Subject: radio backpack to steer a live cockroach

Hello,

Our laboratory studies insects as searchers in rubble. We need a cyborg cockroach: a live adult male Madagascar hissing cockroach that carries a radio backpack and is steered through implanted silver wires. The insect does the walking; we only tell it left, right or forward. We will build about 20 a year for trials on a dry indoor course of sand and broken concrete.

The animal weighs about 7.5 g, is 68 mm long and stands 14 mm high at the ridge of its back. It walks well with up to 5 g. The two thorax plates together are 16 mm long, nearly rigid, and arched to a 15 mm radius. Neck and abdomen must stay free to move, and the breathing holes on the flanks open. The loaded animal must pass under a 30 mm gap, with no part of the pack more than 15 mm from its midline. A charge must last 0.3 h.

The wire is 0.127 mm, or 0.18 mm over its coat. Pulses in the left antenna turn the animal right, in the right antenna left, and in both cerci (the tail feelers) send it forward. They are ±3.3 V at 50 Hz, with no direct current. The wires must be impossible to connect wrongly. Our tablet speaks Bluetooth. The pack should report obstacles ahead and to both sides out to 1 m. We want an off switch, and to change battery or electronics without disturbing the implants.

Fingers push with up to 10 N on whatever is pressed or plugged in. The insect runs into walls at 15 cm/s; allow 1.5 N on the pack's leading parts.

We aim at €200 a pack for materials and bought-in work, without the animal. Our workshop turns, mills, laser-cuts, casts rubber, bends wire and prints in filament, resin and nylon; outside firms do sheet metal, circuit boards, castings and mouldings.

Regards,
The insect laboratory

# The design

## What 5 g and 30 mm leave for the pack

The animal's muscles do all the driving, so the pack has no motor. It has a radio, rangers, pulse drivers and a cell.

The supply rails take about 90 mA: 60 for the rangers, 25 for logic, the rest for the inertial chip and the pulses. I allow 125 mA with radio peaks. 0.3 h × 125 mA = 37.5 mAh, so I take a 40 mAh lithium cell, with little to spare, at about 1.25 g with its protection strip. At the same energy per gram a 100 mAh cell weighs 3.1 g and takes the pack from 4.1 to 6.0 g, over the limit.

The ridge of the back stands at 13.6 mm, which leaves 16.4 mm for everything above it.

## A flat board on a back that bends

Only the thorax is stiff enough to carry a board. The main choices:

| Question | Taken | Weighed against it | Why it loses |
|---|---|---|---|
| Seat | Saddle on the thorax | Board taped straight to the back | The arch falls 3.2 mm at 9.2 mm from the midline; the tape would touch only the ridge |
| Hold | Glue on cloth | Strap round the body | It crosses the belly between the moving hips |
| Cell | On the abdomen, behind the board | Under the board | The rear gap grows from 1 to over 3 mm, and the board must come off for each change |
| Rangers | Three small upright boards | Soldered flat on the main board | They look out of their top faces, at the ceiling |
| Electrode plug | Pin strip, wires soldered | Crimped connector | 0.127 mm wire is too thin for its crimps |
| Mount | Resin print | Injection moulding | A €2,000 tool adds €100 to each of 20 packs, half the cost aim |

The saddle is 11.4 mm long and 12 mm wide. It sits on two cloth patches soaked with cyanoacrylate, one on each thorax plate. Contact is 10.7 mm × 12.3 mm of arc, about 130 mm², so 10 N gives a mean shear of 0.08 MPa. The peak is estimated at 0.45 MPa and has to be tried on cuticle. Behind the saddle the mount overhangs the abdomen with 0.6 mm of air.

## Ten newtons on two small pegs

Foam tape holds the 30 × 20 × 1 mm board, so it can be peeled off. Two 1.2 mm pegs in 1.4 mm holes place it and take sideways pushes.

The worst push is at the switch knob's tip, 11.4 mm from the midline. With pegs 12.8 mm apart, the near one takes 10/2 + 10 × 11.4/12.8 = 13.9 N. At mid-thickness of the board that is 13.9 × 0.5 / 0.17 mm³ = 41 MPa at the board's underside, if the tape carries nothing. The resin stands about 45. A plain peg rising from the deck 1 mm below would see 123 MPa, so each peg widens in a cone to 2.0 mm.

The deck is stepped. At the rear it lies 1 mm under the board, which keeps the pegs short. At the front it lies 2 mm under, because the key pin reaches 1.2 mm below the board. A fence at the front stops the board after 0.1 mm when it is pressed down.

## Looking three ways

Each time-of-flight ranger sits on its own 7.6 × 6.8 mm board, on a right-angle five-pin header at the front edge or a front corner. The ranger's middle is 23.6 mm above the floor, well over the head and the glue on the pronotum.

A wall pushes 1.5 N, at worst on the board's top edge, 6.6 mm above the header. Five 0.4 mm pins give 1.5 × 6.6 / 0.053 mm³ = 186 MPa, half of what hard brass takes. They yield at about 3 N, so a finger can bend them.

## Five wires that must not be pulled or crossed

Two antennae, two cerci and a return in the thorax make five wires. The cerci share a channel, so four contacts are live. Each line has 100 ohms and 10 µF in series, which blocks direct current. Two lines in series are 5 µF, and a reversal of 6.6 V moves 33 µC at most.

The plug is a stock five-pin strip in a seven-way socket at 1.0 mm pitch. Unkeyed, it would fit in several places and both ways round. I replace its end pin with a long brass key that passes the socket's end into a hole in the board. Elsewhere the key stands on the board, or in a contact, and holds the other pins at least 0.2 mm above the socket. Hung off the board's edge, it lets them reach only dead contacts.

Each trimmed antenna ends in a slotted, glue-filled sleeve, set in hot melt on the pronotum. Drops of glue tie the wires down short of their entries, with slack after them, so a pull stops at the drop.

## The cell goes on last

The cell lies 38° askew on one 3.2 × 4 mm pad, stuck to the fifth abdominal plate alone, so the plates still slide. Its front corner lies 2.4 mm behind the board, so that the abdomen can lift, and its rear end 0.7 mm past the tail. Its leads run up the left flank to a polarised two-pole plug under the board. A 200 mA fuse and a slide switch follow.

## Pieces for twenty packs a year

| Piece | Count | Material | Process, and what it asks |
|---|---|---|---|
| Main board | 1 | FR4 | Etched and drilled outside; flat outline, round holes |
| Ranger board | 3 | FR4 | The same |
| Mount | 1 | Resin | Printed standing on its fence, so no support marks saddle or decks |
| Antenna sleeve | 2 | Resin | Printed mouth upward, so the bore stays clean |
| Key pin | 1 | Brass C260 | Cut from straight hard-drawn wire, ends chamfered |
| Thorax patch | 2 | Fabric | Cut flat, laid round the arch |
| Front, rear and cell pads | 1 each | Foam | Cut from double-sided tape |

Bought: the animal, Bluetooth module, rangers, headers, socket and pin strip, switch, battery connector, cell and glues.

## Order of work on a live animal

1. Solder and test the boards. Glue the key into the pin strip, solder on the five wires and pot the joints in hot melt.
2. With the animal anaesthetised, glue on patches and mount.
3. Implant and seal the wires. Slide on the sleeves, fill them, pour the hot melt and tie the wires down.
4. Let the animal rest for a day.
5. Stick on the pads and lower the board over the pegs.
6. Push in the electrode plug. Press the cell down behind the board and plug it in.

For service, both plugs pull out by hand and the tape peels; the implants are meant to stay put.

## Check against the brief

The model doesn't yet have two changes asked for below before release: its electrode plug and socket have no keyed housings, and its five wires no marks.

- **Load, 5 g:** met by estimate, 11.5 g loaded less 7.4 g for the animal's listed parts is 4.1 g; to be weighed.
- **Gap, 30 mm:** met, 26.4 mm over the plug's hot melt.
- **15 mm from the midline:** met, 13.3 mm at the battery leads.
- **0.3 h:** to be tested. Nominal capacity gives 40/125 = 0.32 h, but a cell emptied this fast yields less than its nominal capacity. If it gives under 37.5 mAh, a larger one must take its place; 0.9 g of load is left for it.
- **Neck free:** to be tested; no rigid part bridges it, but the antennae are anchored on the pronotum and tether the head.
- **Breathing holes open:** met; nothing is stuck over them.
- **Abdomen free:** to be tested upward. With its corner under the board, the cell would make a shorter pack, which the brief doesn't ask for, but meet the board after 0.9 mm at a 14.4 mm lever, about 3.6°. Behind the board it has 2.4 mm. In 12° of lift its corner comes forward by 16.8 × (1 − cos 12°) + 9.1 × sin 12° = 2.3 mm at most, with the hinge as low as the belly. If the animal needs more than about 12°, the battery socket must move, as it hangs 1.9 mm above the back at a 9.3 mm lever, and the cell must go further back, as its corner has only 0.1 mm left.
- **Steering pulses without direct current:** met by the series capacitors; the animal's response is to be tested. The drivers swing ±3.3 V, but the capacitors let each pulse sag and the next overshoot, so the 50 Hz pulses have to be measured at the electrodes.
- **No wrong connection:** missed under a hard or off-centre push, and when the wires are implanted. The key and the polarised battery plug prevent a wrong fit, but the key buckles at about 7 N if its tip slips on the board, and a finger pushes with 10 N. A push on the plug's middle, 2 mm off the key's axis, also tips it, and 3° lowers the far pin, 4 mm off, by the 0.2 mm that keeps it clear. Before release plug and socket need keyed printed housings that hold the plug upright and its pins off the contacts in any wrong place, tested at 10 N. The five wires also look alike when they are implanted: each needs a mark at its free end that names its place.
- **Bluetooth:** the module speaks it, but the firmware isn't part of this design yet and must be written; range to be tested, since the cell lies 3 mm behind the aerial and wire loops pass over it. Its land pattern must be checked before boards are ordered.
- **Obstacles to 1 m:** missed on dark rubble. The rangers reach 1.2 m in their default mode on a white target, but only about 0.8 m on 17% grey. They must run in long-range mode, to be tested on dark rubble, or give way to a stronger type.
- **Off switch:** met; the slide switch cuts the cell off.
- **Change without disturbing the implants:** to be tested. Both plugs pull out, but the tape must peel before the mount's bond to the cuticle does.
- **10 N:** to be tested; the pegs reach 41 of 45 MPa, and the bond to cuticle is unproven. If the pegs crack, they must be thicker. Pressing on the cell puts 10 N / 12.8 mm² = 0.8 MPa on the abdomen; unless the animal is shown to bear that, the pad must grow across its plate.
- **1.5 N on the leading parts:** met for the front ranger board, 186 MPa in its pins; to be tested for the two at the corners, which a wall meets edge-on. Handle the pack by the main board's edges.
- **Dry course of sand and concrete:** to be tested; the electronics have no cover against grit.
- **€200:** not costed. Printed parts, stock connectors, plain rigid boards and no moulding tools serve it.

design.py (build123d, millimetres) builds the pieces and their assembly, and ends with product, the parts list, where each made piece names the folder of its shop programs. Its other words: bodies: what moves as one, the first standing still; joins: how the copies of a body hold; joints: a tree, each at 0 in the pose drawn; stops: copies that meet at the end of a range; cables: drawn only; order: each copy with the way it comes from, and how far; show: about six seconds of the product at work; in_place: wound, tied or threaded where it sits; yearly: how many are made in a year; spec: the ratings, loads, sizes and flows of such a product; balances: it walks, flies, swims or balances. Part 1 of 2:

FILE: design.py
"""Cyborg cockroach: a live hissing cockroach that carries a radio backpack and is steered through five silver wires."""
import functools
import math

from build123d import *

# The head points to -x and the animal's left is -y. The animal is bought alive; its inside stays undrawn.

# ---- Insect: trunk
SKIN = 0.02  # membrane between two parts of the animal
BACK_Z, BACK_R = 13.6, 15.0  # ridge of the thorax, and the radius of its arch
STERNUM_Z = 7.0
ARCH = None  # in a row: the margin lies on the thorax's arch
# Rows: x, half width, height of the ridge, of the margin and of the belly
PRONOTUM = [(-26.7, 1.8, 6.9, 5.7, 5.2), (-26.2, 3.3, 7.9, 5.4, 4.9), (-24.8, 5.2, 9.3, 5.5, 5.1), (-22.6, 7.1, 10.9, 6.2, 5.9),
            (-20.0, 8.7, 12.3, 6.9, 6.6), (-17.6, 9.5, 13.1, 7.4, STERNUM_Z), (-16.2, 9.5, 13.4, 7.6, STERNUM_Z), (-15.2, 8.6, 13.0, 8.0, STERNUM_Z)]
MESOTHORAX = [(-15.2, 8.2, 12.7, 7.9, STERNUM_Z), (-14.4, 10.6, 13.3, 8.2, STERNUM_Z), (-13.4, 11.8, BACK_Z, ARCH, STERNUM_Z), (-12.0, 12.05, BACK_Z, ARCH, STERNUM_Z),
              (-10.4, 12.1, BACK_Z, ARCH, STERNUM_Z), (-8.8, 12.05, BACK_Z, ARCH, STERNUM_Z), (-7.6, 11.3, BACK_Z, ARCH, STERNUM_Z)]
METATHORAX = [(-7.6, 11.2, BACK_Z, ARCH, STERNUM_Z), (-5.8, 11.6, BACK_Z, ARCH, STERNUM_Z), (-3.8, 11.7, BACK_Z, ARCH, STERNUM_Z),
              (-1.6, 11.5, BACK_Z, ARCH, STERNUM_Z), (0.6, 10.8, BACK_Z, ARCH, STERNUM_Z)]
ABDOMEN = [(0.6, 10.9, 13.3, 8.3, 6.9), (5, 11.8, 13.2, 7.9, 6.4), (10, 11.8, 12.9, 7.6, 5.3), (16, 11.6, 12.4, 7.4, 4.1), (21, 11.2, 11.7, 7.1, 3.5),
           (26, 10.2, 10.6, 6.5, 3.0), (30, 8.4, 9.3, 5.7, 2.8), (33, 6.6, 8.0, 5.0, 2.7), (36, 4.2, 6.3, 4.2, 2.7)]
TERGITES = [(0.6, 5.1), (5.6, 9.9), (10.9, 15.8), (16.9, 21.4), (22.6, 26.3), (27.5, 31.3), (32.1, 35.0)]  # each ring of plates, from and to
TERGITE_WALL, TERGITE_FLARE = 0.4, 0.15
MEMBRANE_T, MEMBRANE_DROP = 0.15, 0.6  # the soft fold between two plates of the back, and how far it runs on under the margin
SPIRACLE_SIZE, SPIRACLE_DEPTH, SPIRACLE_PLATES = (0.5, 0.65), 0.25, range(1, 5)  # half length and half width
SPIRACLE_BACK, SPIRACLE_OUT = 1.8, 0.8  # behind a plate's front edge, and as a share of its half width
TAIL_PLATE = [(36.0, 4.2, 6.4, 4.2, 2.7), (37.2, 3.6, 5.7, 4.0, 2.9), (38.2, 2.6, 4.9, 3.8, 3.1), (38.8, 1.3, 4.2, 3.7, 3.3)]
HORN_AT, HORN_SIZE = (-19.2, 4.2, 9.8), (3.7, 2.8, 1.9)
RIM_R, TERGITE_RIM_R = 0.3, 0.22  # the beads along the margins of thorax and abdomen
CREASE_W, CREASE_DEPTH, CREASE_BACK = 0.16, 0.1, 0.8  # the line across each plate, behind its front edge
LIP_ROW, COLLAR_ROW = 2, 6  # the pronotum's rows that carry its upturned lip and the crease of its collar
CERCUS_AT, CERCUS_TIP, CERCUS_R = (35.3, 2.8, 4.9), (35.7, 4.1, 6.5), 0.45

# ---- Insect: head
HEAD_AT, HEAD_TURN = (-26.3, -1.3, 5.0), (-36, 46, 0)
HEAD = [(-2.6, 0.7, 0.6), (-2.2, 1.8, 1.4), (-1.2, 2.8, 2.2), (0.2, 3.2, 2.5), (1.8, 3.0, 2.3), (3.2, 2.5, 1.9), (4.6, 1.9, 1.4), (5.5, 1.1, 0.8)]  # along, half width, half depth
EYE_AT, EYE_SIZE = (-0.2, 2.6, -0.6), (1.4, 0.8, 0.9)
ANTENNA_D = 0.7
ANTENNAE = {-1: [(-27.0, -2.9, 5.6), (-27.6, -4.0, 7.0), (-26.6, -4.1, 9.1), (-24.9, -3.9, 10.5)],
            1: [(-26.8, 0.4, 4.4), (-26.7, 3.0, 4.7), (-25.5, 4.6, 7.0), (-24.7, 4.0, 9.9)]}  # trimmed, and bent up onto the pronotum
# Each long palp stands on its jaw, and has a shank, a short link and a club, 6.3 mm in all
JAW_AT, JAW_L, JAW_R = (2.9, 1.5, 0.2), 2.6, (0.8, 0.55)  # its hinge in the head's frame
PALP = [(3.2, 0.24, 0.2), (0.8, 0.17, 0.19)]  # shank and link: length, and radius at root and tip
CLUB_L, CLUB = 2.3, [(0, 0.15, 0.14), (0.2, 0.23, 0.2), (0.45, 0.34, 0.26), (0.7, 0.38, 0.28), (0.9, 0.27, 0.2), (1, 0.1, 0.08)]  # share of the length, half width, half thickness
PALP_POSE = {-1: [(-67, -68), (-122, -12), (-106, -1), (-102, -13)], 1: [(102, 13), (103, 22), (118, 45), (156, -5)]}  # jaw to club: bearing from +x
LIP_PALPS = [((-22.8, -3.9, 2.0), (-23.3, -5.6, 0.9)), ((-22.6, -3.0, 1.9), (-22.6, -1.4, 0.7))]
LIP_PALP_R = (0.25, 0.2)

# ---- Insect: left legs. Points: hip, trochanter, knee, ankle
LEGS = {"fore": [(-17.3, -2.2, 6.7), (-12.2, -4.2, 3.0), (-16.9, -10.2, 3.6), (-15.7, -12.5, 1.7), (-16.2, -13.8, 1.2), (-18.1, -15.7, 0.6)],
        "middle": [(-10.0, -2.0, 6.7), (-6.6, -3.4, 3.8), (-13.7, -8.8, 5.5), (-13.0, -14.9, 2.3), (-12.5, -17.6, 1.2), (-13.7, -20.7, 0.6)],
        "hind": [(-3.9, -2.2, 6.7), (0.3, -3.6, 3.6), (6.3, -12.0, 4.9), (16.0, -11.2, 2.4), (19.8, -10.8, 1.3), (23.7, -10.8, 0.6)]}
STOUT = {"fore": 1.0, "middle": 1.1, "hind": 1.15}
RIGHT_STRIDE = {"fore": 22, "middle": -26, "hind": 18}  # the right legs stand in the other half of the stride
HIP_R, TROCHANTER_R, KNEE_R, ANKLE_R, NOTCH_SPREAD = 1.0, 0.8, 0.8, 0.5, 10
NECK_R, NECK_L = 0.45, 1.4  # the trochanter's neck, on which the femur rolls
FEMUR_ROOM = (0.78, 2.0)  # the room that a femur needs in its coxa: radius at the trochanter, and a coxa's length further out
# Limb rows: share of the length, half width in the leg's plane, half thickness
COXA = [(0, 0.7, 0.6), (0.25, 1.2, 0.9), (0.5, 1.6, 1.2), (0.75, 1.5, 1.15), (1, 1.05, 1.0)]
FEMUR = [(0, 0.55, 0.5), (0.2, 1.0, 0.75), (0.5, 1.3, 0.9), (0.8, 1.15, 0.9), (1, 0.95, 0.9)]
TIBIA = [(0, 0.55, 0.5), (0.25, 0.8, 0.7), (0.6, 0.95, 0.8), (0.85, 0.95, 0.8), (1, 0.75, 0.7)]
SPINES = {"fore": 2, "middle": 4, "hind": 5}  # in each row along the tibia
SPINE_ROWS = {"fore": (0, 180, 100, 260), "middle": (0, 180, 100, 260), "hind": (0, 180, 255)}  # round the tibia, from the side to which the tarsus bends
SPINE_R, SPINE_L, SPINE_RAKE = 0.3, 1.8, 50
TARSOMERES, TARSUS_R, PAD_R, CLAW_L = 5, (0.36, 0.54), 0.6, 1.1
HIP_RANGE = {"fore": (-45, 15), "middle": (-10, 34), "hind": (-35, 25)}  # left legs, + to the rear, where the middle coxae meet each other
TROCHANTER_RANGE = {"fore": (-25, 25), "middle": (-5, 40), "hind": (-35, 35)}  # + extends the leg
LIFT_RANGE = {"fore": (-25, 80), "middle": (-25, 40), "hind": (-25, 25)}  # the femur's roll, + raises the foot
KNEE_RANGE = (-60, 45)  # + bends; a leg may meet the body or its neighbour first
STANCE = {"fore": (-18.4, -14.5), "middle": (-8.2, -21.0), "hind": (22.0, -13.5)}  # the left feet half way through a step
HIP_GAIT = {"fore": (-10, 24), "middle": (2, 6), "hind": (-8, 0)}  # a hip half way through a step, and its swing: only the fore coxae move much
STEP, STEP_TURN, STEP_UP = 7, 10, 3  # each tripod carries the body 7 mm on, or 10 degrees round; 14 steps a second make 10 cm/s
PIVOT_X = -16  # it turns about a point between its fore feet

# ---- Main board and what stands on it; places are from the board's middle
BOARD_L, BOARD_W, BOARD_T, BOARD_R = 30, 20, 1.0, 0.5
BOARD_TOP = 18.0
BOARD_Z = BOARD_TOP - BOARD_T
MODULE_AT, MODULE_SIZE, MODULE_H, SHIELD_L, SHIELD_T = (10.5, -0.2), 8, 1.0, 4.7, 0.1
SWITCH_AT, SWITCH_SIZE, SWITCH_TRAVEL, KNOB_SIZE = (8.6, -8.7), (5.4, 2.4, 1.4), 1.4, (1.3, 2.8, 0.9)
KNOB_IN = 1.3  # how far the knob reaches into its case
SWITCH_TERMINAL, SWITCH_CRIMP, SWITCH_CRIMP_X = (0.4, 0.6, 0.15), (0.6, 0.5, 0.3), 2.05  # the three terminals, and the notches where the cover is crimped
SOCKET_AT, SOCKET_WAYS, SOCKET_PITCH, SOCKET_W, SOCKET_H = (-5.0, -5.5), 7, 1.0, 1.6, 3.2
SOCKET_HOLE, CONTACT_D, CONTACT_TAIL_D, PLUG_PIN_D, PLUG_PIN_L = 0.5, 0.85, 0.35, 0.4, 2.0
PLUG_WAYS, PLUG_H, PLUG_TAIL = 4, 1.5, 1.0
SOCKET_YS = [(k - (SOCKET_WAYS - 1) / 2) * SOCKET_PITCH for k in range(SOCKET_WAYS)]
PLUG_AT = (SOCKET_AT[0], SOCKET_AT[1] + (SOCKET_WAYS - PLUG_WAYS) * SOCKET_PITCH / 2, BOARD_TOP + SOCKET_H)
PLUG_YS = [(k - (PLUG_WAYS - 1) / 2) * SOCKET_PITCH for k in range(PLUG_WAYS)]
# The plug is a stock strip of five. Its end pin is pushed out, and the laboratory glues in a key pin that it cuts from brass wire.
# The key passes the socket's inner end into a hole of the board, and in any other place holds the other pins off the live contacts
KEY_Y, KEY_L = PLUG_YS[-1] + SOCKET_PITCH, SOCKET_H + PLUG_PIN_L + 0.2
KEY_D, PIN_CHAMFER = 0.35, 0.1  # the wire leaves room for glue in the way of a 0.4 pin
KEY_AT = (PLUG_AT[0], PLUG_AT[1] + KEY_Y)
PEGS, PEG_D, PEG_HOLE = [(-2.5, side * 6.4) for side in (-1, 1)], 1.2, 1.4  # the mount's pegs place the board before its tape grabs
PEG_FOOT_D = 2.0  # under the board each peg widens to this, as it takes most of a push on the battery plug or the switch
BENCH_HOLES, BENCH_HOLE = [(10.5, 8.1), (10.5, 6.1)], 0.5  # for a bench supply, at 2 mm pitch
TAIL_OUT = 0.4  # clipped tails, under the board
# Battery socket and plug: JST SH, two poles at 1.0 mm, side entry
JACK_AT, JACK_SIZE, JACK_PITCH = (8.6, -7.35), (4.0, 4.3, 2.9), 1.0
JACK_MOUTH, JACK_KEY, FLANGE_SIZE, CRIMP_DEPTH = (3.0, 3.2, 1.9), (0.8, 0.3), (5.0, 1.9, 2.8), 2.5
JACK_GRIP = 0.02

# ---- Rangers: each frame has its origin under the header's middle pin and looks along its -y
RANGERS = {"left": ((-11.4, -8.9), 0), "front": ((-13.9, 0), -90), "right": ((-11.4, 8.9), 180)}
HEADER_WAYS, HEADER_PITCH, HEADER_W, HEADER_H, PIN, PIN_HOLE = 5, 1.27, 2.0, 1.5, 0.4, 0.65  # standard 1.27 mm pin header
HEADER_XS = [(k - (HEADER_WAYS - 1) / 2) * HEADER_PITCH for k in range(HEADER_WAYS)]
HEADER_SIGNALS = ["+3V3_TOF", "SCL", "SDA", "GND", "XSHUT"]
PIN_RISE = 2.5  # from the main board to the ranger board's holes
RANGER_BOARD_W, RANGER_BOARD_H, RANGER_BOARD_T, RANGER_BOARD_R, RANGER_HOLES_UP = 7.6, 6.8, 0.8, 0.8, 1.2
RANGER_AT, RANGER_SIZE = (0.4, 3.1), (4.4, 2.4, 1.0)  # from the middle hole
APERTURES = [(-1.5, 0.4), (1.5, 0.6)]  # emitter and receiver: place, diameter

# ---- Mount and tapes
PATCH_T, PATCH_L, PATCH_HALF, PATCH_XS = 0.3, 6.6, 9.8, (-11.0, -3.7)
MOUNT_X0, MOUNT_STEP, MOUNT_X1, MOUNT_HALF, MOUNT_Z = -11.8, -3.2, 2.2, 9.4, 13.6
MOUNT_R, SADDLE_HALF = BACK_R + PATCH_T + 2 * SKIN, 6  # the saddle follows the back's arch this far to each side
MOUNT_WAIST, MOUNT_WING = 6.8, (-8.8, -5.2)  # half width of the low deck, and where its wings start and end
FRONT_PAD_T, REAR_PAD_T, FENCE_T, FENCE_DROP, FENCE_FOOT = 2, 1, 1.3, 0.6, 0.5
FENCE_LIP = (1.0, 0.6)  # along the fence's top: how far it stands forward, and its thickness
STOP_HALF, STOP_DROP = 7.8, 0.1  # between the headers' tails the fence stops the board as it is pressed on
PAD_CLEAR, PAD_PEG_CLEAR = 0.9, PEG_FOOT_D / 2 + 0.3  # the pads keep this far from the middles of tails and pegs

# ---- Cell: 40 mAh pouch of size 301120 (3 x 11 x 20), from its front end. It lies level and askew, far enough behind the board for the abdomen to lift
CELL_AT, CELL_YAW = (20.6, 7.3, 13.1), -38
CELL_VOLTS = 3.7
CELL_L, CELL_W, CELL_T, CELL_R = 17.3, 11, 3, 1.0
SEAM_IN, SEAM_SIZE = 1.2, (0.16, 0.1)  # the folded seal along each side
GUARD_L, GUARD_W, GUARD_T, TAPE_T, TAPE_LAP = 2.4, 10.6, 2.8, 0.1, 4.2  # protection strip on the tabs, under the tape
TAPE_FLAP = (0.9, 5.6)
# Foam tape holds the cell on one plate alone, so that the plates still slide over each other. The plate's arch presses a quarter of the way into it
CELL_PLATE, CELL_PAD_Y, CELL_PAD_SIZE = 4, 1.6, (3.2, 4, 2.5)

LEAD_D, LEAD_SLEEVE_D = 0.8, 1.6  # 28 AWG in silicone, which takes the tight turn into the plug, and the shrink tube over each lead's root
LEAD_EXITS = {"black": (CELL_L + 0.9, -GUARD_W / 2, 2.0), "red": (CELL_L + 1.9, -GUARD_W / 2, 0.7)}
LEAD_SLEEVES = {"black": [(29.7, -9.1, 15.1), (27.7, -8.3, 15.4)], "red": [(29.9, -10.3, 13.8), (26.7, -9.5, 14.0)]}
LEAD_RUNS = {"black": [(19.2, -7.9, 16.0), (15.0, -10.2, 16.4), (9.8, -12.9, 16.6)], "red": [(18.3, -9.3, 15.2), (14.6, -11.3, 15.3), (10.8, -12.9, 15.6)]}

# ---- Electrodes and glue
WIRE_D, WIRE_WAY = 0.18, 0.3  # 0.127 silver in its coat, and the hole that it lies in
RETURN_AT, RETURN_DEPTH = (-14.6, -1.2, 13.1), 3.0  # beside the midline
ANTENNA_DEPTH, CERCUS_DEPTH = 5, 1.1  # how far the bared ends go in
SEAL_R = 0.5  # a drop of glue closes each open entry and holds its wire
TACK_R, TACK_H, TACK_WAY = 0.7, 0.8, 0.44  # a further drop ties each wire down short of its entry, so that no pull reaches the implant
THORAX_TACK, TAIL_TACK = (-1.8, 6.8), (33.6, 3.6)  # on the rear patch beside the saddle, and on the last plate
SLEEVE_D, SLEEVE_FROM, SLEEVE_TO = 2.1, (-21.9, 3.8, 12.35), (-16.6, 3.8, 14.0)
# In a sleeve's frame: its blind bore, where the antenna ends, and the slot that lets it slide on past the implanted wire
SLEEVE_BORE, SLEEVE_DEPTH, SLEEVE_LEAD, ANTENNA_IN, SLOT_W, SLOT_L = 0.9, 2.4, 0.2, 1.8, 0.44, 3.4
WIRE_KNEE, WIRE_OUT = (1.25, 0, 3.3), {-1: (1.35, 0, 5.2), 1: (2.0, 0, 3.9)}  # where the wire leaves the sleeve, and the glue
WIRE_SIDE = {-1: (0, -0.1, 1), 1: (0, -1, -0.1)}
# Glue rows: place along the mound, the section's middle, and its two half sizes
MOUNDS = {-1: [(-24.3, -2.4, 11.2, 0.7, 0.6), (-23.9, -2.5, 11.3, 2.1, 1.6), (-22.9, -2.6, 11.6, 3.1, 2.3), (-21.5, -2.5, 12.1, 3.2, 2.7), (-20.1, -2.7, 12.8, 2.6, 2.3),
               (-19.0, -3.1, 13.5, 1.8, 1.6), (-18.0, -3.4, 14.2, 1.0, 1.0), (-17.6, -3.5, 14.6, 0.3, 0.4)],
          1: [(-24.5, 3.2, 10.8, 0.6, 0.5), (-24.0, 3.1, 10.9, 1.8, 1.4), (-23.0, 2.8, 11.2, 2.6, 2.0), (-21.7, 2.6, 11.6, 2.8, 2.1), (-20.4, 2.4, 12.1, 2.1, 1.6),
              (-19.0, 2.4, 12.8, 1.2, 1.0), (-18.4, 2.4, 13.1, 0.4, 0.5)]}
POTTING = [(0.1, 0.1, 0.4, 1.5, 3.1), (0.8, 0.1, 0.4, 1.6, 3.1), (1.7, 0.2, 0.5, 2.0, 3.1), (2.8, 0.5, 0.6, 2.6, 2.9), (3.9, 0.7, 0.8, 2.4, 2.5), (4.8, 1.0, 1.0, 1.4, 1.7), (5.2, 1.2, 1.1, 0.4, 0.5)]
# Each wire: its pin, where it leaves the potting
WIRES = {
    "right antenna": (3, (-1.6, -2.6, 24.0), [(0.2, -0.8, 23.5), (2.2, 2.1, 23.0), (6.2, 4.4, 22.2), (7.2, 1.4, 22.0), (7.1, -2.9, 21.5), (7.4, -6.2, 21.0), (10.3, -10.0, 20.5),
                      (12.8, -11.2, 19.3), (15.9, -8.0, 17.4), (16.2, -4.0, 15.2), (13.0, -1.5, 14.2), (9.0, 2.0, 14.0), (5.0, 5.6, 13.1), (1.5, 6.9, 12.8)]),
    "return": (2, (-1.7, -3.4, 23.5), [(1.0, -2.9, 22.7), (5.2, -3.5, 21.3), (10.2, -5.1, 20.5), (11.6, -8.2, 20.0), (12.6, -10.7, 18.9), (13.4, -10.4, 16.9), (13.0, -6.0, 15.2),
               (10.0, -3.8, 13.4), (5.5, -5.4, 13.0), (1.5, -6.7, 12.9)]),
    "right cercus": (1, (-1.6, -3.9, 24.2), [(1.0, -2.6, 23.2), (5.2, -3.0, 21.8), (10.2, 0.2, 21.0), (12.5, -0.7, 21.0), (14.2, -2.2, 20.5), (16.8, -1.9, 19.5), (17.8, -4.1, 18.0),
                     (16.6, -6.2, 16.0), (17.4, -4.6, 13.2), (21.0, -3.6, 11.9), (26.0, -3.4, 10.8), (29.4, 0.4, 10.0), (31.4, 3.0, 8.9)]),
    "left cercus": (1, (-1.8, -4.4, 23.6), [(0.6, -3.3, 23.0), (5.3, -3.9, 21.8), (9.7, -9.1, 20.9), (12.6, -11.0, 18.8), (15.4, -10.1, 17.7), (16.8, -7.0, 16.0), (19.0, -5.4, 12.6), (23.0, -7.4, 10.9),
                    (26.6, -8.5, 9.6), (29.3, -6.6, 8.9), (31.6, -4.3, 8.3)]),
    "left antenna": (0, (-1.9, -5.0, 24.4), [(-0.2, -2.6, 24.2), (2.1, 1.7, 23.4), (8.2, 4.9, 22.2), (10.2, 3.0, 22.0), (7.9, -3.1, 22.2), (7.0, -7.0, 21.5), (7.9, -10.9, 21.0),
                     (10.2, -12.3, 20.0), (14.3, -10.7, 18.6), (19.2, -4.8, 15.2), (18.9, -5.5, 13.4), (15.6, -8.2, 12.6), (12.0, -10.1, 12.7), (8.6, -10.5, 12.0), (4.9, -10.0, 12.5),
                     (1.8, -7.6, 12.9)])}
# From its tack, each wire lies slack to its entry; a cercus's wire rises over the tail plate in an open loop
CERCUS_LOOP = [(35.8, 2.9, 6.7), (36.3, 3.0, 8.2), (36.0, 4.3, 8.3)]
SLACK = {"right antenna": [(-6.0, 6.4, 13.0), (-11.8, 6.3, 12.8), (-13.8, 4.2, 14.0), (-15.4, 1.8, 14.5)], "return": [(-6.0, -6.3, 13.2), (-11.8, -6.2, 12.8), (-13.4, -4.6, 14.4), (-14.0, -2.4, 15.6)],
         "left antenna": [(-6.0, -6.5, 13.0), (-11.8, -6.5, 12.7), (-13.6, -5.8, 14.2), (-15.4, -4.4, 15.5)], "right cercus": CERCUS_LOOP, "left cercus": [(x, -y, z) for x, y, z in CERCUS_LOOP]}

ON_FLOOR = (Align.CENTER, Align.CENTER, Align.MIN)


# ---------------------------------------------------------------- helpers
def sided(point, side):
    """The point on the left (-1) or the right (1)."""
    return Vector(point[0], side * abs(point[1]), point[2])


def arch_z(y):
    return BACK_Z - BACK_R + math.sqrt(BACK_R ** 2 - y ** 2)


def trunk(rows):
    """A length of the body: an arched back and a shallow belly that meet in a rounded margin."""
    with BuildPart() as part:
        for x, half, ridge, margin, belly in rows:
            margin = margin or arch_z(half)
            drop = margin - belly
            under = [(half, margin), (half * 0.96, margin - 0.42 * drop), (half * 0.75, margin - 0.75 * drop), (half * 0.4, margin - 0.96 * drop)]
            with BuildSketch(Plane.YZ.offset(x)):
                with BuildLine():
                    ThreePointArc((-half, margin), (0, ridge), (half, margin))
                    under = [*under, (0, belly), *[(-y, z) for y, z in under[::-1]]]
                    Spline(*under)
                make_face()
        loft()
    return part.part


def abdomen_row(x, grown=0.0):
    """The abdomen's section at x, on a parabola through the nearest three rows."""
    near = sorted(ABDOMEN, key=lambda row: abs(row[0] - x))[:3]
    shares = [math.prod((x - b[0]) / (a[0] - b[0]) for b in near if b is not a) for a in near]
    half, ridge, margin, belly = (sum(s * row[k] for s, row in zip(shares, near)) for k in range(1, 5))
    return x, half + grown, ridge + grown, margin, belly - grown


def spindle(rows, plane=Plane.YZ):
    """Ellipses (place, half width, half depth) lofted along the plane's normal."""
    with BuildPart() as part:
        for along, wide, deep in rows:
            with BuildSketch(plane.offset(along)):
                Ellipse(1.001 * max(wide, deep), min(wide, deep), rotation=0 if wide >= deep else 90)
        loft()
    return part.part


def egg(at, size):
    """An ellipsoid from its middle and half sizes."""
    rows = [(size[0] * math.sin(a), size[1] * math.cos(a), size[2] * math.cos(a)) for a in map(math.radians, range(-84, 85, 21))]
    return Pos(at) * spindle(rows)


def blob(rows, plane, grown=0.0):
    """Glue as it runs: ellipses that wander along the plane's normal."""
    with BuildPart() as part:
        for along, u, v, wide, deep in rows:
            with BuildSketch(plane.offset(along)):
                with Locations((u, v)):
                    add(Face(Wire([Edge.make_spline([Vector((wide + grown) * math.cos(a), (deep + grown) * math.sin(a)) for a in (k * math.pi / 4 for k in range(8))], periodic=True)])))
        loft()
    return part.part


def taper(a, b, r0, r1):
    a, b = Vector(a), Vector(b)
    plane = Plane(a, z_dir=b - a)
    return Solid.make_cylinder(r0, (b - a).length, plane) if r0 == r1 else Solid.make_cone(r0, r1, (b - a).length, plane)


def strand(points, d):
    with BuildPart() as part:
        with BuildLine() as path:
            Spline(*points)
        with BuildSketch(Plane(path.line @ 0, z_dir=path.line % 0)):
            Circle(d / 2)
        sweep(path=path.line)
    return part.part


def frame_on(body, x, y):
    """Where a plumb line meets the body's top, with z out of it and x to the rear."""
    point, out = body.find_intersection_points(Axis((x, y, BOARD_Z), (0, 0, -1)))[0]
    return Plane(point, x_dir=Vector(0, 1, 0).cross(out), z_dir=out).location


def socket(r, spread, reach):
    """The room that a ball of radius r needs, with its limb swinging about +x by the spread."""
    r, a = r + SKIN, math.radians(spread)
    rim = (-r * math.sin(a), r * math.cos(a))
    with BuildPart() as part:
        with BuildSketch():
            with BuildLine():
                RadiusArc((-r, 0), rim, r)
                Polyline(rim, (reach, rim[1] + (reach - rim[0]) * math.tan(a)), (reach, 0), (-r, 0))
            make_face()
        revolve(axis=Axis.X)
    return part.part


# ---------------------------------------------------------------- the insect
def hips(leg):
    return [sided(LEGS[leg][0], side) for side in (-1, 1)]


def bead(points, r):
    path = Edge.make_spline(points)
    return strand([path @ (0.07 + 0.86 * k / 8) for k in range(9)], 2 * r)


def rim(rows, side, r=RIM_R):
    return bead([Vector(x, side * (half - r * 0.7), (margin or arch_z(half)) + r * 0.4) for x, half, _, margin, _ in rows], r)


def back_arc(row):
    x, half, ridge, margin, _ = row
    return Edge.make_three_point_arc((x, -half, margin), (x, 0, ridge), (x, half, margin))


def crease(row):
    """The room of a fine line across the back, short of its margins."""
    arc = back_arc(row).trim(0.06, 0.94)
    with BuildPart() as part:
        with BuildSketch(Plane(arc @ 0, x_dir=(1, 0, 0), z_dir=arc % 0)):
            Rectangle(CREASE_W, 2 * CREASE_DEPTH)
        sweep(path=arc)
    return part.part


def thorax_ring(rows, leg):
    with BuildPart() as part:
        add(trunk(rows))
        for side in (-1, 1):
            add(rim(rows[1:] if leg == "middle" else rows, side))
        with Locations(*hips(leg)):
            Sphere(HIP_R + SKIN, mode=Mode.SUBTRACT)
        if leg == "middle":
            with Locations(Vector(RETURN_AT) - Vector(0, 0, RETURN_DEPTH)):
                Cylinder(WIRE_WAY / 2, RETURN_DEPTH + 1, align=ON_FLOOR, mode=Mode.SUBTRACT)
    return part.part


@functools.cache
def skull(grown=0.0):
    return Location(HEAD_AT, HEAD_TURN) * spindle([(x + math.copysign(grown, x), w + grown, d + grown) for x, w, d in HEAD])


@functools.cache
def head(grown=0.0):
    with BuildPart() as part:
        add(skull(grown))
        for side in (-1, 1):
            add(Location(HEAD_AT, HEAD_TURN) * egg(sided(EYE_AT, side), [size + grown for size in EYE_SIZE]))
    return part.part


@functools.cache
def shield():
    with BuildPart() as part:
        add(trunk(PRONOTUM))
        for side in (-1, 1):
            add(egg(sided(HORN_AT, side), HORN_SIZE))
    return part.part


def make_pronotum():
    with BuildPart() as part:
        add(shield())
        for side in (-1, 1):
            add(rim(PRONOTUM[2:], side))
        add(bead([back_arc(PRONOTUM[LIP_ROW]) @ (k / 6) - Vector(0, 0, RIM_R / 3) for k in range(7)], RIM_R))
        add(head(SKIN), mode=Mode.SUBTRACT)
        add(crease(PRONOTUM[COLLAR_ROW]), mode=Mode.SUBTRACT)
        with Locations(*hips("fore")):
            Sphere(HIP_R + SKIN, mode=Mode.SUBTRACT)
    return part.part


def make_mesothorax():
    return thorax_ring(MESOTHORAX, "middle")


def make_metathorax():
    return thorax_ring(METATHORAX, "hind")


def palp_points(side):
    """The jaw's hinge, and the ends of jaw, shank, link and club."""
    points = [(Location(HEAD_AT, HEAD_TURN) * Pos(sided(JAW_AT, side))).position]
    for length, (bearing, rise) in zip([JAW_L, *[row[0] for row in PALP], CLUB_L], PALP_POSE[side]):
        points.append(points[-1] + Vector(length, 0, 0).rotate(Axis.Y, -rise).rotate(Axis.Z, bearing))
    return points


def make_head():
    with BuildPart() as part:
        add(head())
        for root, tip in LIP_PALPS:
            add(taper(root, tip, *LIP_PALP_R))
        for hinge, tip, *_ in map(palp_points, PALP_POSE):
            add(taper(hinge, tip, *JAW_R))
            with Locations(tip):
                Sphere(JAW_R[1] + SKIN)
    return part.part


def antenna_points(side):
    a, b = sided(SLEEVE_FROM, side), sided(SLEEVE_TO, side)
    return [*ANTENNAE[side], *[a + (b - a).normalized() * s for s in (-1.2, -0.5, 0, ANTENNA_IN / 2, ANTENNA_IN)]]


def antenna_core(side):
    """The electrode's way, millimetre by millimetre from the cut end."""
    path = Edge.make_spline([Vector(p) for p in antenna_points(side)])
    return [path @ (1 - depth / path.length) for depth in range(ANTENNA_DEPTH + 1)]


def make_antenna(side):
    core = antenna_core(side)
    with BuildPart() as part:
        add(strand(antenna_points(side), ANTENNA_D))
        add(head(SKIN), mode=Mode.SUBTRACT)
        for a, b in zip(core, core[1:]):
            add(taper(a - (b - a) * 0.1, b, WIRE_WAY / 2, WIRE_WAY / 2 + SKIN), mode=Mode.SUBTRACT)
    return part.part


def make_palp(side):
    points = palp_points(side)[1:]
    along = points[-1] - points[-2]
    with BuildPart() as part:
        for (_, root, tip), a, b in zip(PALP, points, points[1:]):
            add(taper(a, b, root, tip))
            with Locations(b):
                Sphere(tip + 2 * SKIN)
        add(spindle([(share * CLUB_L, wide, deep) for share, wide, deep in CLUB], Plane(points[-2], x_dir=along.cross(Vector(0, -1, 1)), z_dir=along)))
        with Locations(points[0]):
            Sphere(JAW_R[1] + 2 * SKIN, mode=Mode.SUBTRACT)
    return part.part


def waist(k, grown=0.0, lap=0.0):
    """The soft body between ring k and the next, or the tail plate."""
    ends = TERGITES[k][1] - lap, [*TERGITES, TAIL_PLATE[0]][k + 1][0] + lap * (k < len(TERGITES) - 1)
    return trunk([abdomen_row(x, grown - TERGITE_WALL) for x in ends])


def plate_rows(k):
    """A ring of plates flares from its front edge to its rear one."""
    x0, x1 = TERGITES[k]
    shares = ((0, -TERGITE_FLARE), (CREASE_BACK / (x1 - x0), 0), (0.7, TERGITE_FLARE * 0.7), (1, TERGITE_FLARE))
    return [abdomen_row(x0 + (x1 - x0) * s, flare) for s, flare in shares]


@functools.cache
def spiracle_frame(k, side):
    """On the flank of a plate, with z out of it."""
    x, half = abdomen_row(TERGITES[k][0] + SPIRACLE_BACK)[:2]
    return frame_on(trunk(plate_rows(k)), x, side * half * SPIRACLE_OUT)


def make_spiracle():
    with BuildPart() as part:
        with BuildSketch(Plane.XY.offset(SKIN - SPIRACLE_DEPTH)):
            Ellipse(*[half - SKIN for half in SPIRACLE_SIZE])
        extrude(amount=SPIRACLE_DEPTH - SKIN)
    return part.part


def plate_ring(k):
    rows = plate_rows(k)
    with BuildPart() as part:
        add(trunk(rows))
        for side in (-1, 1):
            add(rim(rows[1:], side, TERGITE_RIM_R))
        add(crease(rows[1]), mode=Mode.SUBTRACT)
        for side in (-1, 1) if k in SPIRACLE_PLATES else ():
            with BuildSketch(Plane(spiracle_frame(k, side))):
                Ellipse(*SPIRACLE_SIZE)
            extrude(amount=SPIRACLE_DEPTH, both=True, mode=Mode.SUBTRACT)
    return part.part


def make_abdomen():
    """Seven rings of plates, each with the soft body behind it."""
    with BuildPart() as part:
        for k in range(len(TERGITES)):
            add([plate_ring(k), waist(k, lap=SKIN)])
    return part.part


def make_membrane(k):
    """It shows between ring k and the next as the abdomen stretches."""
    with BuildPart() as part:
        add(waist(k, MEMBRANE_T))
        add(waist(k, SKIN, MEMBRANE_T), mode=Mode.SUBTRACT)
        split(bisect_by=Plane.XY.offset(abdomen_row(TERGITES[k][1])[3] - MEMBRANE_DROP))
    return part.part


def make_tail_plate():
    with BuildPart() as part:
        add(trunk(TAIL_PLATE))
    return part.part


def cercus_frame(side):
    """At the trimmed tip, with z pointing out of it."""
    return Plane(sided(CERCUS_TIP, side), z_dir=sided(CERCUS_TIP, side) - sided(CERCUS_AT, side)).location


def cercus(grown=0.0):
    length = (Vector(CERCUS_TIP) - Vector(CERCUS_AT)).length
    return taper((0, 0, -length), (0, 0, grown), CERCUS_R + grown, CERCUS_R * 0.55 + grown)


def make_cercus(side):
    with BuildPart() as part:
        add(cercus_frame(side) * cercus())
        with Locations(cercus_frame(side)):
            Cylinder(WIRE_WAY / 2, 2 * CERCUS_DEPTH, mode=Mode.SUBTRACT)
        add(waist(len(TERGITES) - 1, MEMBRANE_T + SKIN, MEMBRANE_T), mode=Mode.SUBTRACT)
        add(trunk(TAIL_PLATE), mode=Mode.SUBTRACT)
    return part.part


# ---------------------------------------------------------------- legs
def leg_points(leg, side):
    points = [sided(p, side) for p in LEGS[leg]]
    turn = Axis.Z
    return [points[0] + (p - points[0]).rotate(turn, RIGHT_STRIDE[leg] * (side > 0)) for p in points]


def limb_frame(points, k):
    """Segment k lies along x, and the next one in its xy plane."""
    along, onward = points[k + 1] - points[k], points[k + 2] - points[k + 1]
    return Plane(points[k], x_dir=along, z_dir=along.cross(onward))


def limb(leg, k, rows, root_r, tip_r, spread, fold=0):
    """A leg segment: a ball at its root, and at its tip the socket of the next, notched for it to fold into."""
    points = leg_points(leg, -1)
    along, onward = points[k + 1] - points[k], points[k + 2] - points[k + 1]
    stout = STOUT[leg]
    with BuildPart() as part:
        add(spindle([(s * along.length, w * (stout if s else 1), t * (stout if s else 1)) for s, w, t in rows]))
        if root_r:
            Sphere(root_r, rotation=(0, 0, 180))
        add(Location((along.length, 0, 0), (0, 0, along.get_angle(onward))) * socket(tip_r, spread, along.length), mode=Mode.SUBTRACT)
        if fold:
            add(Location((along.length, 0, 0), (0, 0, along.get_angle(onward) + fold)) * socket(tip_r + SKIN, NOTCH_SPREAD, along.length), mode=Mode.SUBTRACT)
    return part.part


def make_coxa(leg):
    """Its tip is notched for the femur at both ends of the trochanter's swing, on either side of the body."""
    points = leg_points(leg, -1)
    tip, femur = Vector((points[1] - points[0]).length, 0, 0), points[2] - points[1]
    across = Axis((0, 0, 0), femur.cross(points[3] - points[2]))
    with BuildPart() as part:
        add(limb(leg, 0, COXA, HIP_R, TROCHANTER_R, 24))
        for angle in TROCHANTER_RANGE[leg]:
            way = limb_frame(points, 0).to_local_coords(points[0] + femur.rotate(across, angle).normalized() * tip.X)
            for side in (-1, 1) if abs(way.Z) > 0.1 * tip.X else (0,):
                add(taper(tip, tip + Vector(way.X, way.Y, side * way.Z), *FEMUR_ROOM), mode=Mode.SUBTRACT)
    return part.part


def make_trochanter(grown=0.0):
    with BuildPart() as part:
        Sphere(TROCHANTER_R + grown, rotation=(0, 0, 180))
        add(taper((0, 0, 0), (NECK_L + grown, 0, 0), NECK_R + grown, NECK_R + grown))
    return part.part


def make_femur(leg):
    with BuildPart() as part:
        add(limb(leg, 1, FEMUR, 0, KNEE_R, 34, KNEE_RANGE[1]))
        add(make_trochanter(SKIN), mode=Mode.SUBTRACT)
    return part.part


def make_tibia(leg):
    length = (Vector(LEGS[leg][3]) - Vector(LEGS[leg][2])).length
    rake, count = math.radians(SPINE_RAKE), SPINES[leg]
    with BuildPart() as part:
        add(limb(leg, 2, TIBIA, KNEE_R, ANKLE_R, 6))
        spines = []
        for turn in SPINE_ROWS[leg]:
            way = Vector(math.cos(rake), math.sin(rake), 0).rotate(Axis.X, turn)
            for n in range(count):
                root = Vector(length - 1.2 - n * (length - 2.2) / count, 0, 0)
                spines.append(taper(root + way * 0.5, root + way * (SPINE_L * STOUT[leg] + 0.2 - 0.1 * n), SPINE_R, 0.04))
        add(spines)
    return part.part


def make_tarsus(leg, side):
    """Five beads from the ankle, then the pad between two claws."""
    ankle, bend, foot = leg_points(leg, side)[3:]
    first = ankle + (bend - ankle) * 0.4
    path = Edge.make_spline([p - ankle for p in (ankle, first, bend, foot)])
    knots = [Vector(), first - ankle, *[path @ (0.25 + 0.75 * (n + 1) / (TARSOMERES - 1)) for n in range(TARSOMERES - 1)]]
    way = Vector((knots[-1] - knots[-2]).X, (knots[-1] - knots[-2]).Y).normalized()
    with BuildPart() as part:
        Sphere(ANKLE_R)
        for n, (a, b) in enumerate(zip(knots, knots[1:])):
            add(taper(a - (b - a).normalized() * 0.2 * (n > 0), b, TARSUS_R[0], TARSUS_R[1] - 0.06 * (n in (0, TARSOMERES - 1))))
        with Locations(knots[-1]):
            Sphere(PAD_R)
        for turn in (-65, 65):
            add(taper(knots[-1], knots[-1] + way.rotate(Axis.Z, turn) * CLAW_L, SPINE_R, 0.06))
    return part.part


# ---------------------------------------------------------------- boards
def ranger_frame(name):
    (x, y), turn = RANGERS[name]
    return Location((x, y, BOARD_TOP), (0, 0, turn))


RANGER_BOARD_ON_HEADER = Location((0, HEADER_W / 2 + RANGER_BOARD_T, PIN_RISE), (90, 0, 0))
HEADER_HOLES = {name: [tuple((ranger_frame(name) * Pos(x, 0)).position)[:2] for x in HEADER_XS] for name in RANGERS}
SOCKET_HOLES = [(SOCKET_AT[0], SOCKET_AT[1] + y) for y in SOCKET_YS]


def make_main_board():
    with BuildPart() as part:
        with BuildSketch():
            RectangleRounded(BOARD_L, BOARD_W, BOARD_R)
        extrude(amount=BOARD_T)
        for places, d in ((sum(HEADER_HOLES.values(), []), PIN_HOLE), ([*SOCKET_HOLES, KEY_AT], SOCKET_HOLE), (BENCH_HOLES, BENCH_HOLE), (PEGS, PEG_HOLE)):
            with Locations(*places):
                Hole(d / 2)
    return part.part


def make_ranger_board():
    with BuildPart() as part:
        with BuildSketch():
            with Locations((0, RANGER_BOARD_H / 2 - RANGER_HOLES_UP)):
                RectangleRounded(RANGER_BOARD_W, RANGER_BOARD_H, RANGER_BOARD_R)
        extrude(amount=RANGER_BOARD_T)
        with Locations(*[(x, 0) for x in HEADER_XS]):
            Hole(PIN_HOLE / 2)
    return part.part


def make_header():
    with BuildPart() as part:
        with Locations(*[(x, 0) for x in HEADER_XS]):
            Box(HEADER_PITCH, HEADER_W - 0.3, HEADER_H, align=ON_FLOOR)
            Box(HEADER_PITCH - 0.3, HEADER_W, HEADER_H, align=ON_FLOOR)
            Box(PIN, PIN, HEADER_H, align=ON_FLOOR, mode=Mode.SUBTRACT)
    return part.part


def make_header_pin():
    with BuildPart() as part:
        with BuildLine(Plane.YZ) as path:
            FilletPolyline((0, -BOARD_T - TAIL_OUT), (0, PIN_RISE), (HEADER_W / 2 + RANGER_BOARD_T + TAIL_OUT, PIN_RISE), radius=0.5)
        with BuildSketch(Plane.XY.offset(-BOARD_T - TAIL_OUT)):
            Rectangle(PIN, PIN)
        sweep(path=path.line)
    return part.part


def make_ranger():
    with BuildPart() as part:
        Box(*RANGER_SIZE, align=ON_FLOOR)
        for x, d in APERTURES:
            with Locations((x, 0, RANGER_SIZE[2])):
                Hole(d / 2, 0.15)
    return part.part


def make_radio_module():
    with BuildPart() as part:
        Box(MODULE_SIZE, MODULE_SIZE, MODULE_H, align=ON_FLOOR)
        add(make_radio_shield(), mode=Mode.SUBTRACT)
    return part.part


def make_radio_shield():
    with BuildPart() as part:
        with Locations(((SHIELD_L - MODULE_SIZE) / 2, 0, MODULE_H - SHIELD_T)):
            Box(SHIELD_L, MODULE_SIZE, SHIELD_T, align=ON_FLOOR)
    return part.part


def make_switch_case():
    length, width, height = SWITCH_SIZE
    with BuildPart() as part:
        Box(*SWITCH_SIZE, align=ON_FLOOR)
        with Locations(*[(side * length / 2, -0.2) for side in (-1, 1)]):
            Box(0.7, 1.0, 0.2, align=ON_FLOOR)
        with Locations(*[(k * SWITCH_TRAVEL, width / 2) for k in (-1, 0, 1)]):
            Box(*SWITCH_TERMINAL, align=ON_FLOOR)
        with Locations(*[(side * SWITCH_CRIMP_X, edge * width / 2, height) for side in (-1, 1) for edge in (-1, 1)]):
            Box(*SWITCH_CRIMP, mode=Mode.SUBTRACT)
        with Locations((0, -width / 2, height / 2)):
            Box(KNOB_SIZE[0] + SWITCH_TRAVEL, 2 * KNOB_IN, KNOB_SIZE[2] + 0.1, mode=Mode.SUBTRACT)
    return part.part


def make_switch_knob():
    with BuildPart() as part:
        Box(*KNOB_SIZE, align=(Align.CENTER, Align.MAX, Align.CENTER))
        chamfer(part.faces().sort_by(Axis.Y)[0].edges(), 0.15)
    return part.part


def make_stimulation_socket():
    with BuildPart() as part:
        Box(SOCKET_W, SOCKET_WAYS * SOCKET_PITCH + 0.2, SOCKET_H, align=ON_FLOOR)
        with Locations(*[(0, y, SOCKET_H) for y in SOCKET_YS]):
            Hole(CONTACT_D / 2)
    return part.part


def make_socket_contact():
    with BuildPart() as part:
        Cylinder(CONTACT_D / 2, SOCKET_H, align=ON_FLOOR)
        with Locations((0, 0, -BOARD_T - TAIL_OUT)):
            Cylinder(CONTACT_TAIL_D / 2, BOARD_T + TAIL_OUT, align=ON_FLOOR)
        with Locations((0, 0, SOCKET_H)):
            CounterSinkHole(PLUG_PIN_D / 2, 0.3, PLUG_PIN_L + 0.3, 90)
    return part.part


def plug_body():
    return Pos(0, SOCKET_PITCH / 2) * Box(SOCKET_W, (PLUG_WAYS + 1) * SOCKET_PITCH, PLUG_H, align=ON_FLOOR, mode=Mode.PRIVATE)


def make_stimulation_plug():
    with BuildPart() as part:
        add(plug_body())
        with Locations(*[(0, y, PLUG_H) for y in (*PLUG_YS, KEY_Y)]):
            Hole(PLUG_PIN_D / 2)
    return part.part


def make_plug_pin():
    with BuildPart() as part:
        with Locations((0, 0, -PLUG_PIN_L)):
            Cylinder(PLUG_PIN_D / 2, PLUG_PIN_L + PLUG_H + PLUG_TAIL, align=ON_FLOOR)
        chamfer(part.edges().sort_by(Axis.Z)[0], PIN_CHAMFER)
    return part.part


def make_key_pin():
    with BuildPart() as part:
        with Locations((0, 0, -KEY_L)):
            Cylinder(KEY_D / 2, KEY_L + PLUG_H, align=ON_FLOOR)
        chamfer(part.edges().filter_by(GeomType.CIRCLE), PIN_CHAMFER)
    return part.part


def make_cell_socket():
    """Hangs under z = 0, its mouth toward -y."""
    with BuildPart() as part:
        with Locations((0, 0, -JACK_SIZE[2] / 2)):
            Box(*JACK_SIZE)
            with Locations((0, (JACK_MOUTH[1] - JACK_SIZE[1]) / 2)):
                Box(*JACK_MOUTH, mode=Mode.SUBTRACT)
                with Locations((0, 0, -JACK_MOUTH[2] / 2)):
                    Box(JACK_KEY[0], JACK_MOUTH[1], 2 * JACK_KEY[1], mode=Mode.SUBTRACT)
    return part.part


def make_cell_plug():
    """Its origin is the middle of the socket's mouth."""
    nose = (Align.CENTER, Align.MIN, Align.CENTER)
    with BuildPart() as part:
        Box(JACK_MOUTH[0] + JACK_GRIP, JACK_MOUTH[1] - 0.1, JACK_MOUTH[2], align=nose)
        chamfer(part.faces().sort_by(Axis.Y)[-1].edges(), 0.3)
        with Locations((0, 0, -JACK_MOUTH[2] / 2)):
            Box(JACK_KEY[0] - 0.1, JACK_MOUTH[1] - 0.5, 2 * JACK_KEY[1] - 0.1, align=nose)
        with Locations((0, -FLANGE_SIZE[1], 0)):
            Box(*FLANGE_SIZE, align=nose)
            with Locations((0, 0, FLANGE_SIZE[2] / 2)):
                Box(JACK_MOUTH[0] - 0.6, 1.0, 0.8, mode=Mode.SUBTRACT)
        with Locations(*[Location((side * JACK_PITCH / 2, -FLANGE_SIZE[1], 0), (90, 0, 0)) for side in (-1, 1)]):
            Hole(LEAD_D / 2 + 0.02, CRIMP_DEPTH)
    return part.part


# ---------------------------------------------------------------- mount and tapes
MOUNT_AXIS_Z = BACK_Z - BACK_R
FRONT_PAD_SIZE = (MOUNT_STEP - MOUNT_X0 - FENCE_T - 0.2, 2 * MOUNT_HALF - 0.4)
REAR_PAD_SIZE = (MOUNT_X1 - MOUNT_STEP, 2 * MOUNT_HALF - 0.4)
FRONT_PAD_X, REAR_PAD_X = (MOUNT_X0 + FENCE_T + MOUNT_STEP) / 2, (MOUNT_STEP + MOUNT_X1) / 2
FRONT_PAD_BAY = (KEY_AT[0] - PAD_CLEAR - FRONT_PAD_X, KEY_AT[1] + PAD_CLEAR)  # clears the socket's tails and the key pin
FRONT_PAD_NOTCH = (RANGERS["left"][0][0] + HEADER_XS[-1] + PAD_CLEAR - FRONT_PAD_X, abs(RANGERS["left"][0][1]) - PAD_CLEAR)  # clears the headers' tails
REAR_PAD_NOTCH = (PEGS[1][0] + PAD_PEG_CLEAR - REAR_PAD_X, PEGS[1][1] - PAD_PEG_CLEAR)


def make_patch():
    """Plain cloth, without gum, laid across the thorax; its origin is on the ridge."""
    r = BACK_R + SKIN
    with BuildPart() as part:
        with BuildSketch(Plane.YZ):
            with Locations((0, -r)):
                Circle(r + PATCH_T)
                Circle(r, mode=Mode.SUBTRACT)
                Polygon((0, 0), *[(side * 2 * PATCH_HALF, 2 * math.sqrt(r ** 2 - PATCH_HALF ** 2)) for side in (1, -1)], align=None, mode=Mode.INTERSECT)
        extrude(amount=PATCH_L / 2, both=True)
    return part.part


def make_mount():
    """A saddle with a fence in front, a low deck for the thick pad, a high one for the thin, and two pegs on conical feet for the board."""
    low, high, fence = BOARD_Z - FRONT_PAD_T, BOARD_Z - REAR_PAD_T, BOARD_Z - FENCE_DROP
    lip_x, lip_z = MOUNT_X0 - FENCE_LIP[0], fence - FENCE_LIP[1]
    with BuildPart() as part:
        with BuildSketch(Plane.XZ):
            Polygon((MOUNT_X0, MOUNT_Z - FENCE_FOOT), (MOUNT_X0 + FENCE_T, MOUNT_Z - FENCE_FOOT), (MOUNT_X0 + FENCE_T + FENCE_FOOT, MOUNT_Z), (MOUNT_X1, MOUNT_Z),
                    (MOUNT_X1, high), (MOUNT_STEP, high), (MOUNT_STEP, low), (MOUNT_X0 + FENCE_T, low), (MOUNT_X0 + FENCE_T, fence), (lip_x, fence), (lip_x, lip_z), (MOUNT_X0, lip_z), align=None)
        extrude(amount=MOUNT_HALF, both=True)
        with Locations((MOUNT_X0, 0, MOUNT_Z)):
            Box(PATCH_XS[-1] + PATCH_L / 2 - MOUNT_X0, 2 * SADDLE_HALF, MOUNT_Z - arch_z(SADDLE_HALF), align=(Align.MIN, Align.CENTER, Align.MAX))
        with Locations((MOUNT_X0 + FENCE_T / 2, 0, fence)):
            Box(FENCE_T, 2 * STOP_HALF, FENCE_DROP - STOP_DROP, align=ON_FLOOR)
        with Locations(Location((0, 0, MOUNT_AXIS_Z), (0, 90, 0))):
            Cylinder(MOUNT_R, BOARD_L, mode=Mode.SUBTRACT)
        with BuildSketch():
            x0, y0, y1 = MOUNT_X0 + FENCE_T, MOUNT_WAIST, MOUNT_HALF + 1
            Polygon((x0, y0), (MOUNT_WING[0], y0), (MOUNT_WING[1] - 1, MOUNT_HALF), (MOUNT_WING[1], MOUNT_HALF), (MOUNT_WING[1], y0), (MOUNT_STEP, y0), (MOUNT_STEP, y1), (x0, y1), align=None)
            mirror(about=Plane.XZ)
        extrude(amount=BOARD_Z, mode=Mode.SUBTRACT)
        with Locations(*[(*peg, high) for peg in PEGS]):
            Cylinder(PEG_D / 2, BOARD_TOP - high, align=ON_FLOOR)
            Cone(PEG_FOOT_D / 2, PEG_D / 2, REAR_PAD_T, align=ON_FLOOR)
        with Locations((MOUNT_STEP, 0, high)):
            Box(PEG_FOOT_D, 2 * MOUNT_HALF, REAR_PAD_T, align=(Align.MAX, Align.CENTER, Align.MIN), mode=Mode.SUBTRACT)
        chamfer(part.edges().group_by(Axis.Z)[-1], 0.3)
    return part.part

def pad_outline(size, notch=None, bay=None):
    """A rectangle; notch: the inner corner of a cut at both front corners; bay: of one at the left rear corner."""
    x, y = size[0] / 2, size[1] / 2
    if not notch:
        return [(-x, -y), (x, -y), (x, y), (-x, y)]
    corner = [(bay[0], -y), bay, (x, bay[1])] if bay else [(x, -y)]
    return [(-x, -notch[1]), (notch[0], -notch[1]), (notch[0], -y), *corner, (x, y), (notch[0], y), notch, (-x, notch[1])]


PADS = {"front": (pad_outline(FRONT_PAD_SIZE, FRONT_PAD_NOTCH, FRONT_PAD_BAY), FRONT_PAD_T), "rear": (pad_outline(REAR_PAD_SIZE, REAR_PAD_NOTCH), REAR_PAD_T),
        "cell": (pad_outline(CELL_PAD_SIZE), CELL_PAD_SIZE[2])}


def make_pad(name):
    outline, thickness = PADS[name]
    with BuildPart() as part:
        with BuildSketch():
            Polygon(*outline, align=None)
        extrude(amount=thickness)
    return part.part


# ---------------------------------------------------------------- cell
def pouch(x0, x1, width, height, grown=0.0):
    """A length of the cell's section, standing on z = 0."""
    with BuildPart() as part:
        with BuildSketch(Plane.YZ.offset(x0)):
            with Locations((0, height / 2)):
                RectangleRounded(width + 2 * grown, height + 2 * grown, CELL_R + grown)
        extrude(amount=x1 - x0)
    return part.part


def make_cell():
    with BuildPart() as part:
        add(pouch(0, CELL_L, CELL_W, CELL_T))
        fillet(part.faces().sort_by(Axis.X)[0].edges(), 0.4)
        with Locations(*[(CELL_L / 2, side * (CELL_W / 2 - SEAM_IN), CELL_T) for side in (-1, 1)]):
            Box(CELL_L, SEAM_SIZE[0], 2 * SEAM_SIZE[1], mode=Mode.SUBTRACT)
    return part.part


def make_cell_guard():
    """The protection strip, folded onto the pouch's tabs."""
    with BuildPart() as part:
        add(pouch(CELL_L, CELL_L + GUARD_L, GUARD_W, GUARD_T))
    return part.part


def make_cell_tape():
    with BuildPart() as part:
        add(pouch(CELL_L - TAPE_LAP, CELL_L + TAPE_T, CELL_W, CELL_T, TAPE_T))
        add(pouch(CELL_L, CELL_L + GUARD_L + TAPE_T, GUARD_W, GUARD_T, TAPE_T))
        with Locations((CELL_L - TAPE_LAP, -CELL_W / 2 + CELL_R, CELL_T)):
            with Locations((-TAPE_FLAP[0], 0)):
                Box(TAPE_FLAP[0] + TAPE_LAP, TAPE_FLAP[1], 2 * TAPE_T, align=Align.MIN)
        add(pouch(CELL_L - TAPE_LAP, CELL_L, CELL_W, CELL_T), mode=Mode.SUBTRACT)
        add(make_cell_guard(), mode=Mode.SUBTRACT)
        with Locations(*[Location(exit, (90, 0, 0)) for exit in LEAD_EXITS.values()]):
            Cylinder(LEAD_D * 0.7, 1, mode=Mode.SUBTRACT)
    return part.part


# ---------------------------------------------------------------- glue
def sleeve_rod():
    with BuildPart() as part:
        Cylinder(SLEEVE_D / 2, (Vector(SLEEVE_TO) - Vector(SLEEVE_FROM)).length, align=ON_FLOOR)
        fillet(part.edges().sort_by(Axis.Z)[-1], 0.3)
    return part.part


def make_antenna_sleeve():
    """A blind cap for the antenna's cut end, slotted from its mouth for the wire."""
    with BuildPart() as part:
        add(sleeve_rod())
        with Locations(Rot(180, 0, 0)):
            CounterSinkHole(SLEEVE_BORE / 2, SLEEVE_BORE / 2 + SLEEVE_LEAD, SLEEVE_DEPTH, 90)
        with BuildSketch(Plane.XZ):
            Polygon((0, 0), (SLEEVE_D / 2, 0), (SLEEVE_D / 2, SLOT_L), (0, SLEEVE_DEPTH - SLEEVE_LEAD), align=None)
        extrude(amount=SLOT_W / 2, both=True, mode=Mode.SUBTRACT)
    return part.part


def wire_way(a, b):
    a, b = Vector(a), Vector(b)
    return taper(a - (b - a) * 0.1, b + (b - a) * 0.1, WIRE_WAY / 2, WIRE_WAY / 2)


def make_antenna_seal():
    """Glue that fills a sleeve: it closes the cut end, and bonds antenna and wire to the sleeve."""
    with BuildPart() as part:
        add(sleeve_rod())
        add(make_antenna_sleeve(), mode=Mode.SUBTRACT)
        Cylinder(ANTENNA_D / 2 + SKIN, ANTENNA_IN + SKIN, align=ON_FLOOR, mode=Mode.SUBTRACT)
        add(wire_way((0, 0, ANTENNA_IN), WIRE_KNEE), mode=Mode.SUBTRACT)
    return part.part


def lead_root(colour):
    """Square out of the tape, and round toward the head."""
    start = (CELL_FRAME * Pos(LEAD_EXITS[colour]) * Pos(0, -TAPE_T - SKIN)).position
    points = [start, *map(Vector, LEAD_SLEEVES[colour])]
    return Edge.make_spline(points, [-Plane(CELL_FRAME).y_dir, Vector(LEAD_RUNS[colour][0]) - points[-2]])


def make_lead_sleeve(colour):
    path = lead_root(colour)
    with BuildPart() as part:
        with BuildSketch(Plane(path @ 0, z_dir=path % 0)):
            Circle(LEAD_SLEEVE_D / 2)
            Circle(LEAD_D / 2 + 0.1, mode=Mode.SUBTRACT)
        sweep(path=path)
    return part.part


def sleeve_frame(side):
    a, b = sided(SLEEVE_FROM, side), sided(SLEEVE_TO, side)
    return Plane(a, x_dir=(b - a).cross(Vector(WIRE_SIDE[side])).cross(b - a), z_dir=b - a).location


def make_mound(side):
    """Hot melt that anchors an antenna, its sleeve and its wire on the pronotum."""
    a, b = sided(SLEEVE_FROM, side), sided(SLEEVE_TO, side)
    with BuildPart() as part:
        add(blob(MOUNDS[side], Plane.YZ))
        add(shield(), mode=Mode.SUBTRACT)
        add(taper(a, b + (b - a), SLEEVE_D / 2 + SKIN, SLEEVE_D / 2 + SKIN), mode=Mode.SUBTRACT)
        add(strand(antenna_points(side), ANTENNA_D + 2 * SKIN), mode=Mode.SUBTRACT)
        for ends in (((0, 0, ANTENNA_IN), WIRE_KNEE), (WIRE_KNEE, WIRE_OUT[side])):
            add(sleeve_frame(side) * wire_way(*ends), mode=Mode.SUBTRACT)
        if side > 0:
            add(blob(MOUNDS[-1], Plane.YZ, SKIN), mode=Mode.SUBTRACT)
    return part.part


def make_seal(entry):
    """A drop of glue round the wire, on a cercus's tip or on the thorax."""
    with BuildPart() as part:
        Sphere(SEAL_R)
        add(cercus(SKIN) if entry == "cercus" else Pos(-Vector(RETURN_AT)) * trunk(MESOTHORAX), mode=Mode.SUBTRACT)
        Cylinder(WIRE_WAY / 2, 3 * SEAL_R, mode=Mode.SUBTRACT)
    return part.part


def make_tack():
    """A drop of glue over the wires, which run along its x."""
    with BuildPart() as part:
        with BuildSketch(Plane.XZ):
            Ellipse(TACK_R, TACK_H)
            Rectangle(TACK_R, TACK_H, align=Align.MIN, mode=Mode.INTERSECT)
        revolve(axis=Axis.Z)
        with Locations(Location((0, 0, TACK_H / 2), (0, 90, 0))):
            Cylinder(TACK_WAY / 2, 2 * TACK_R, mode=Mode.SUBTRACT)
    return part.part
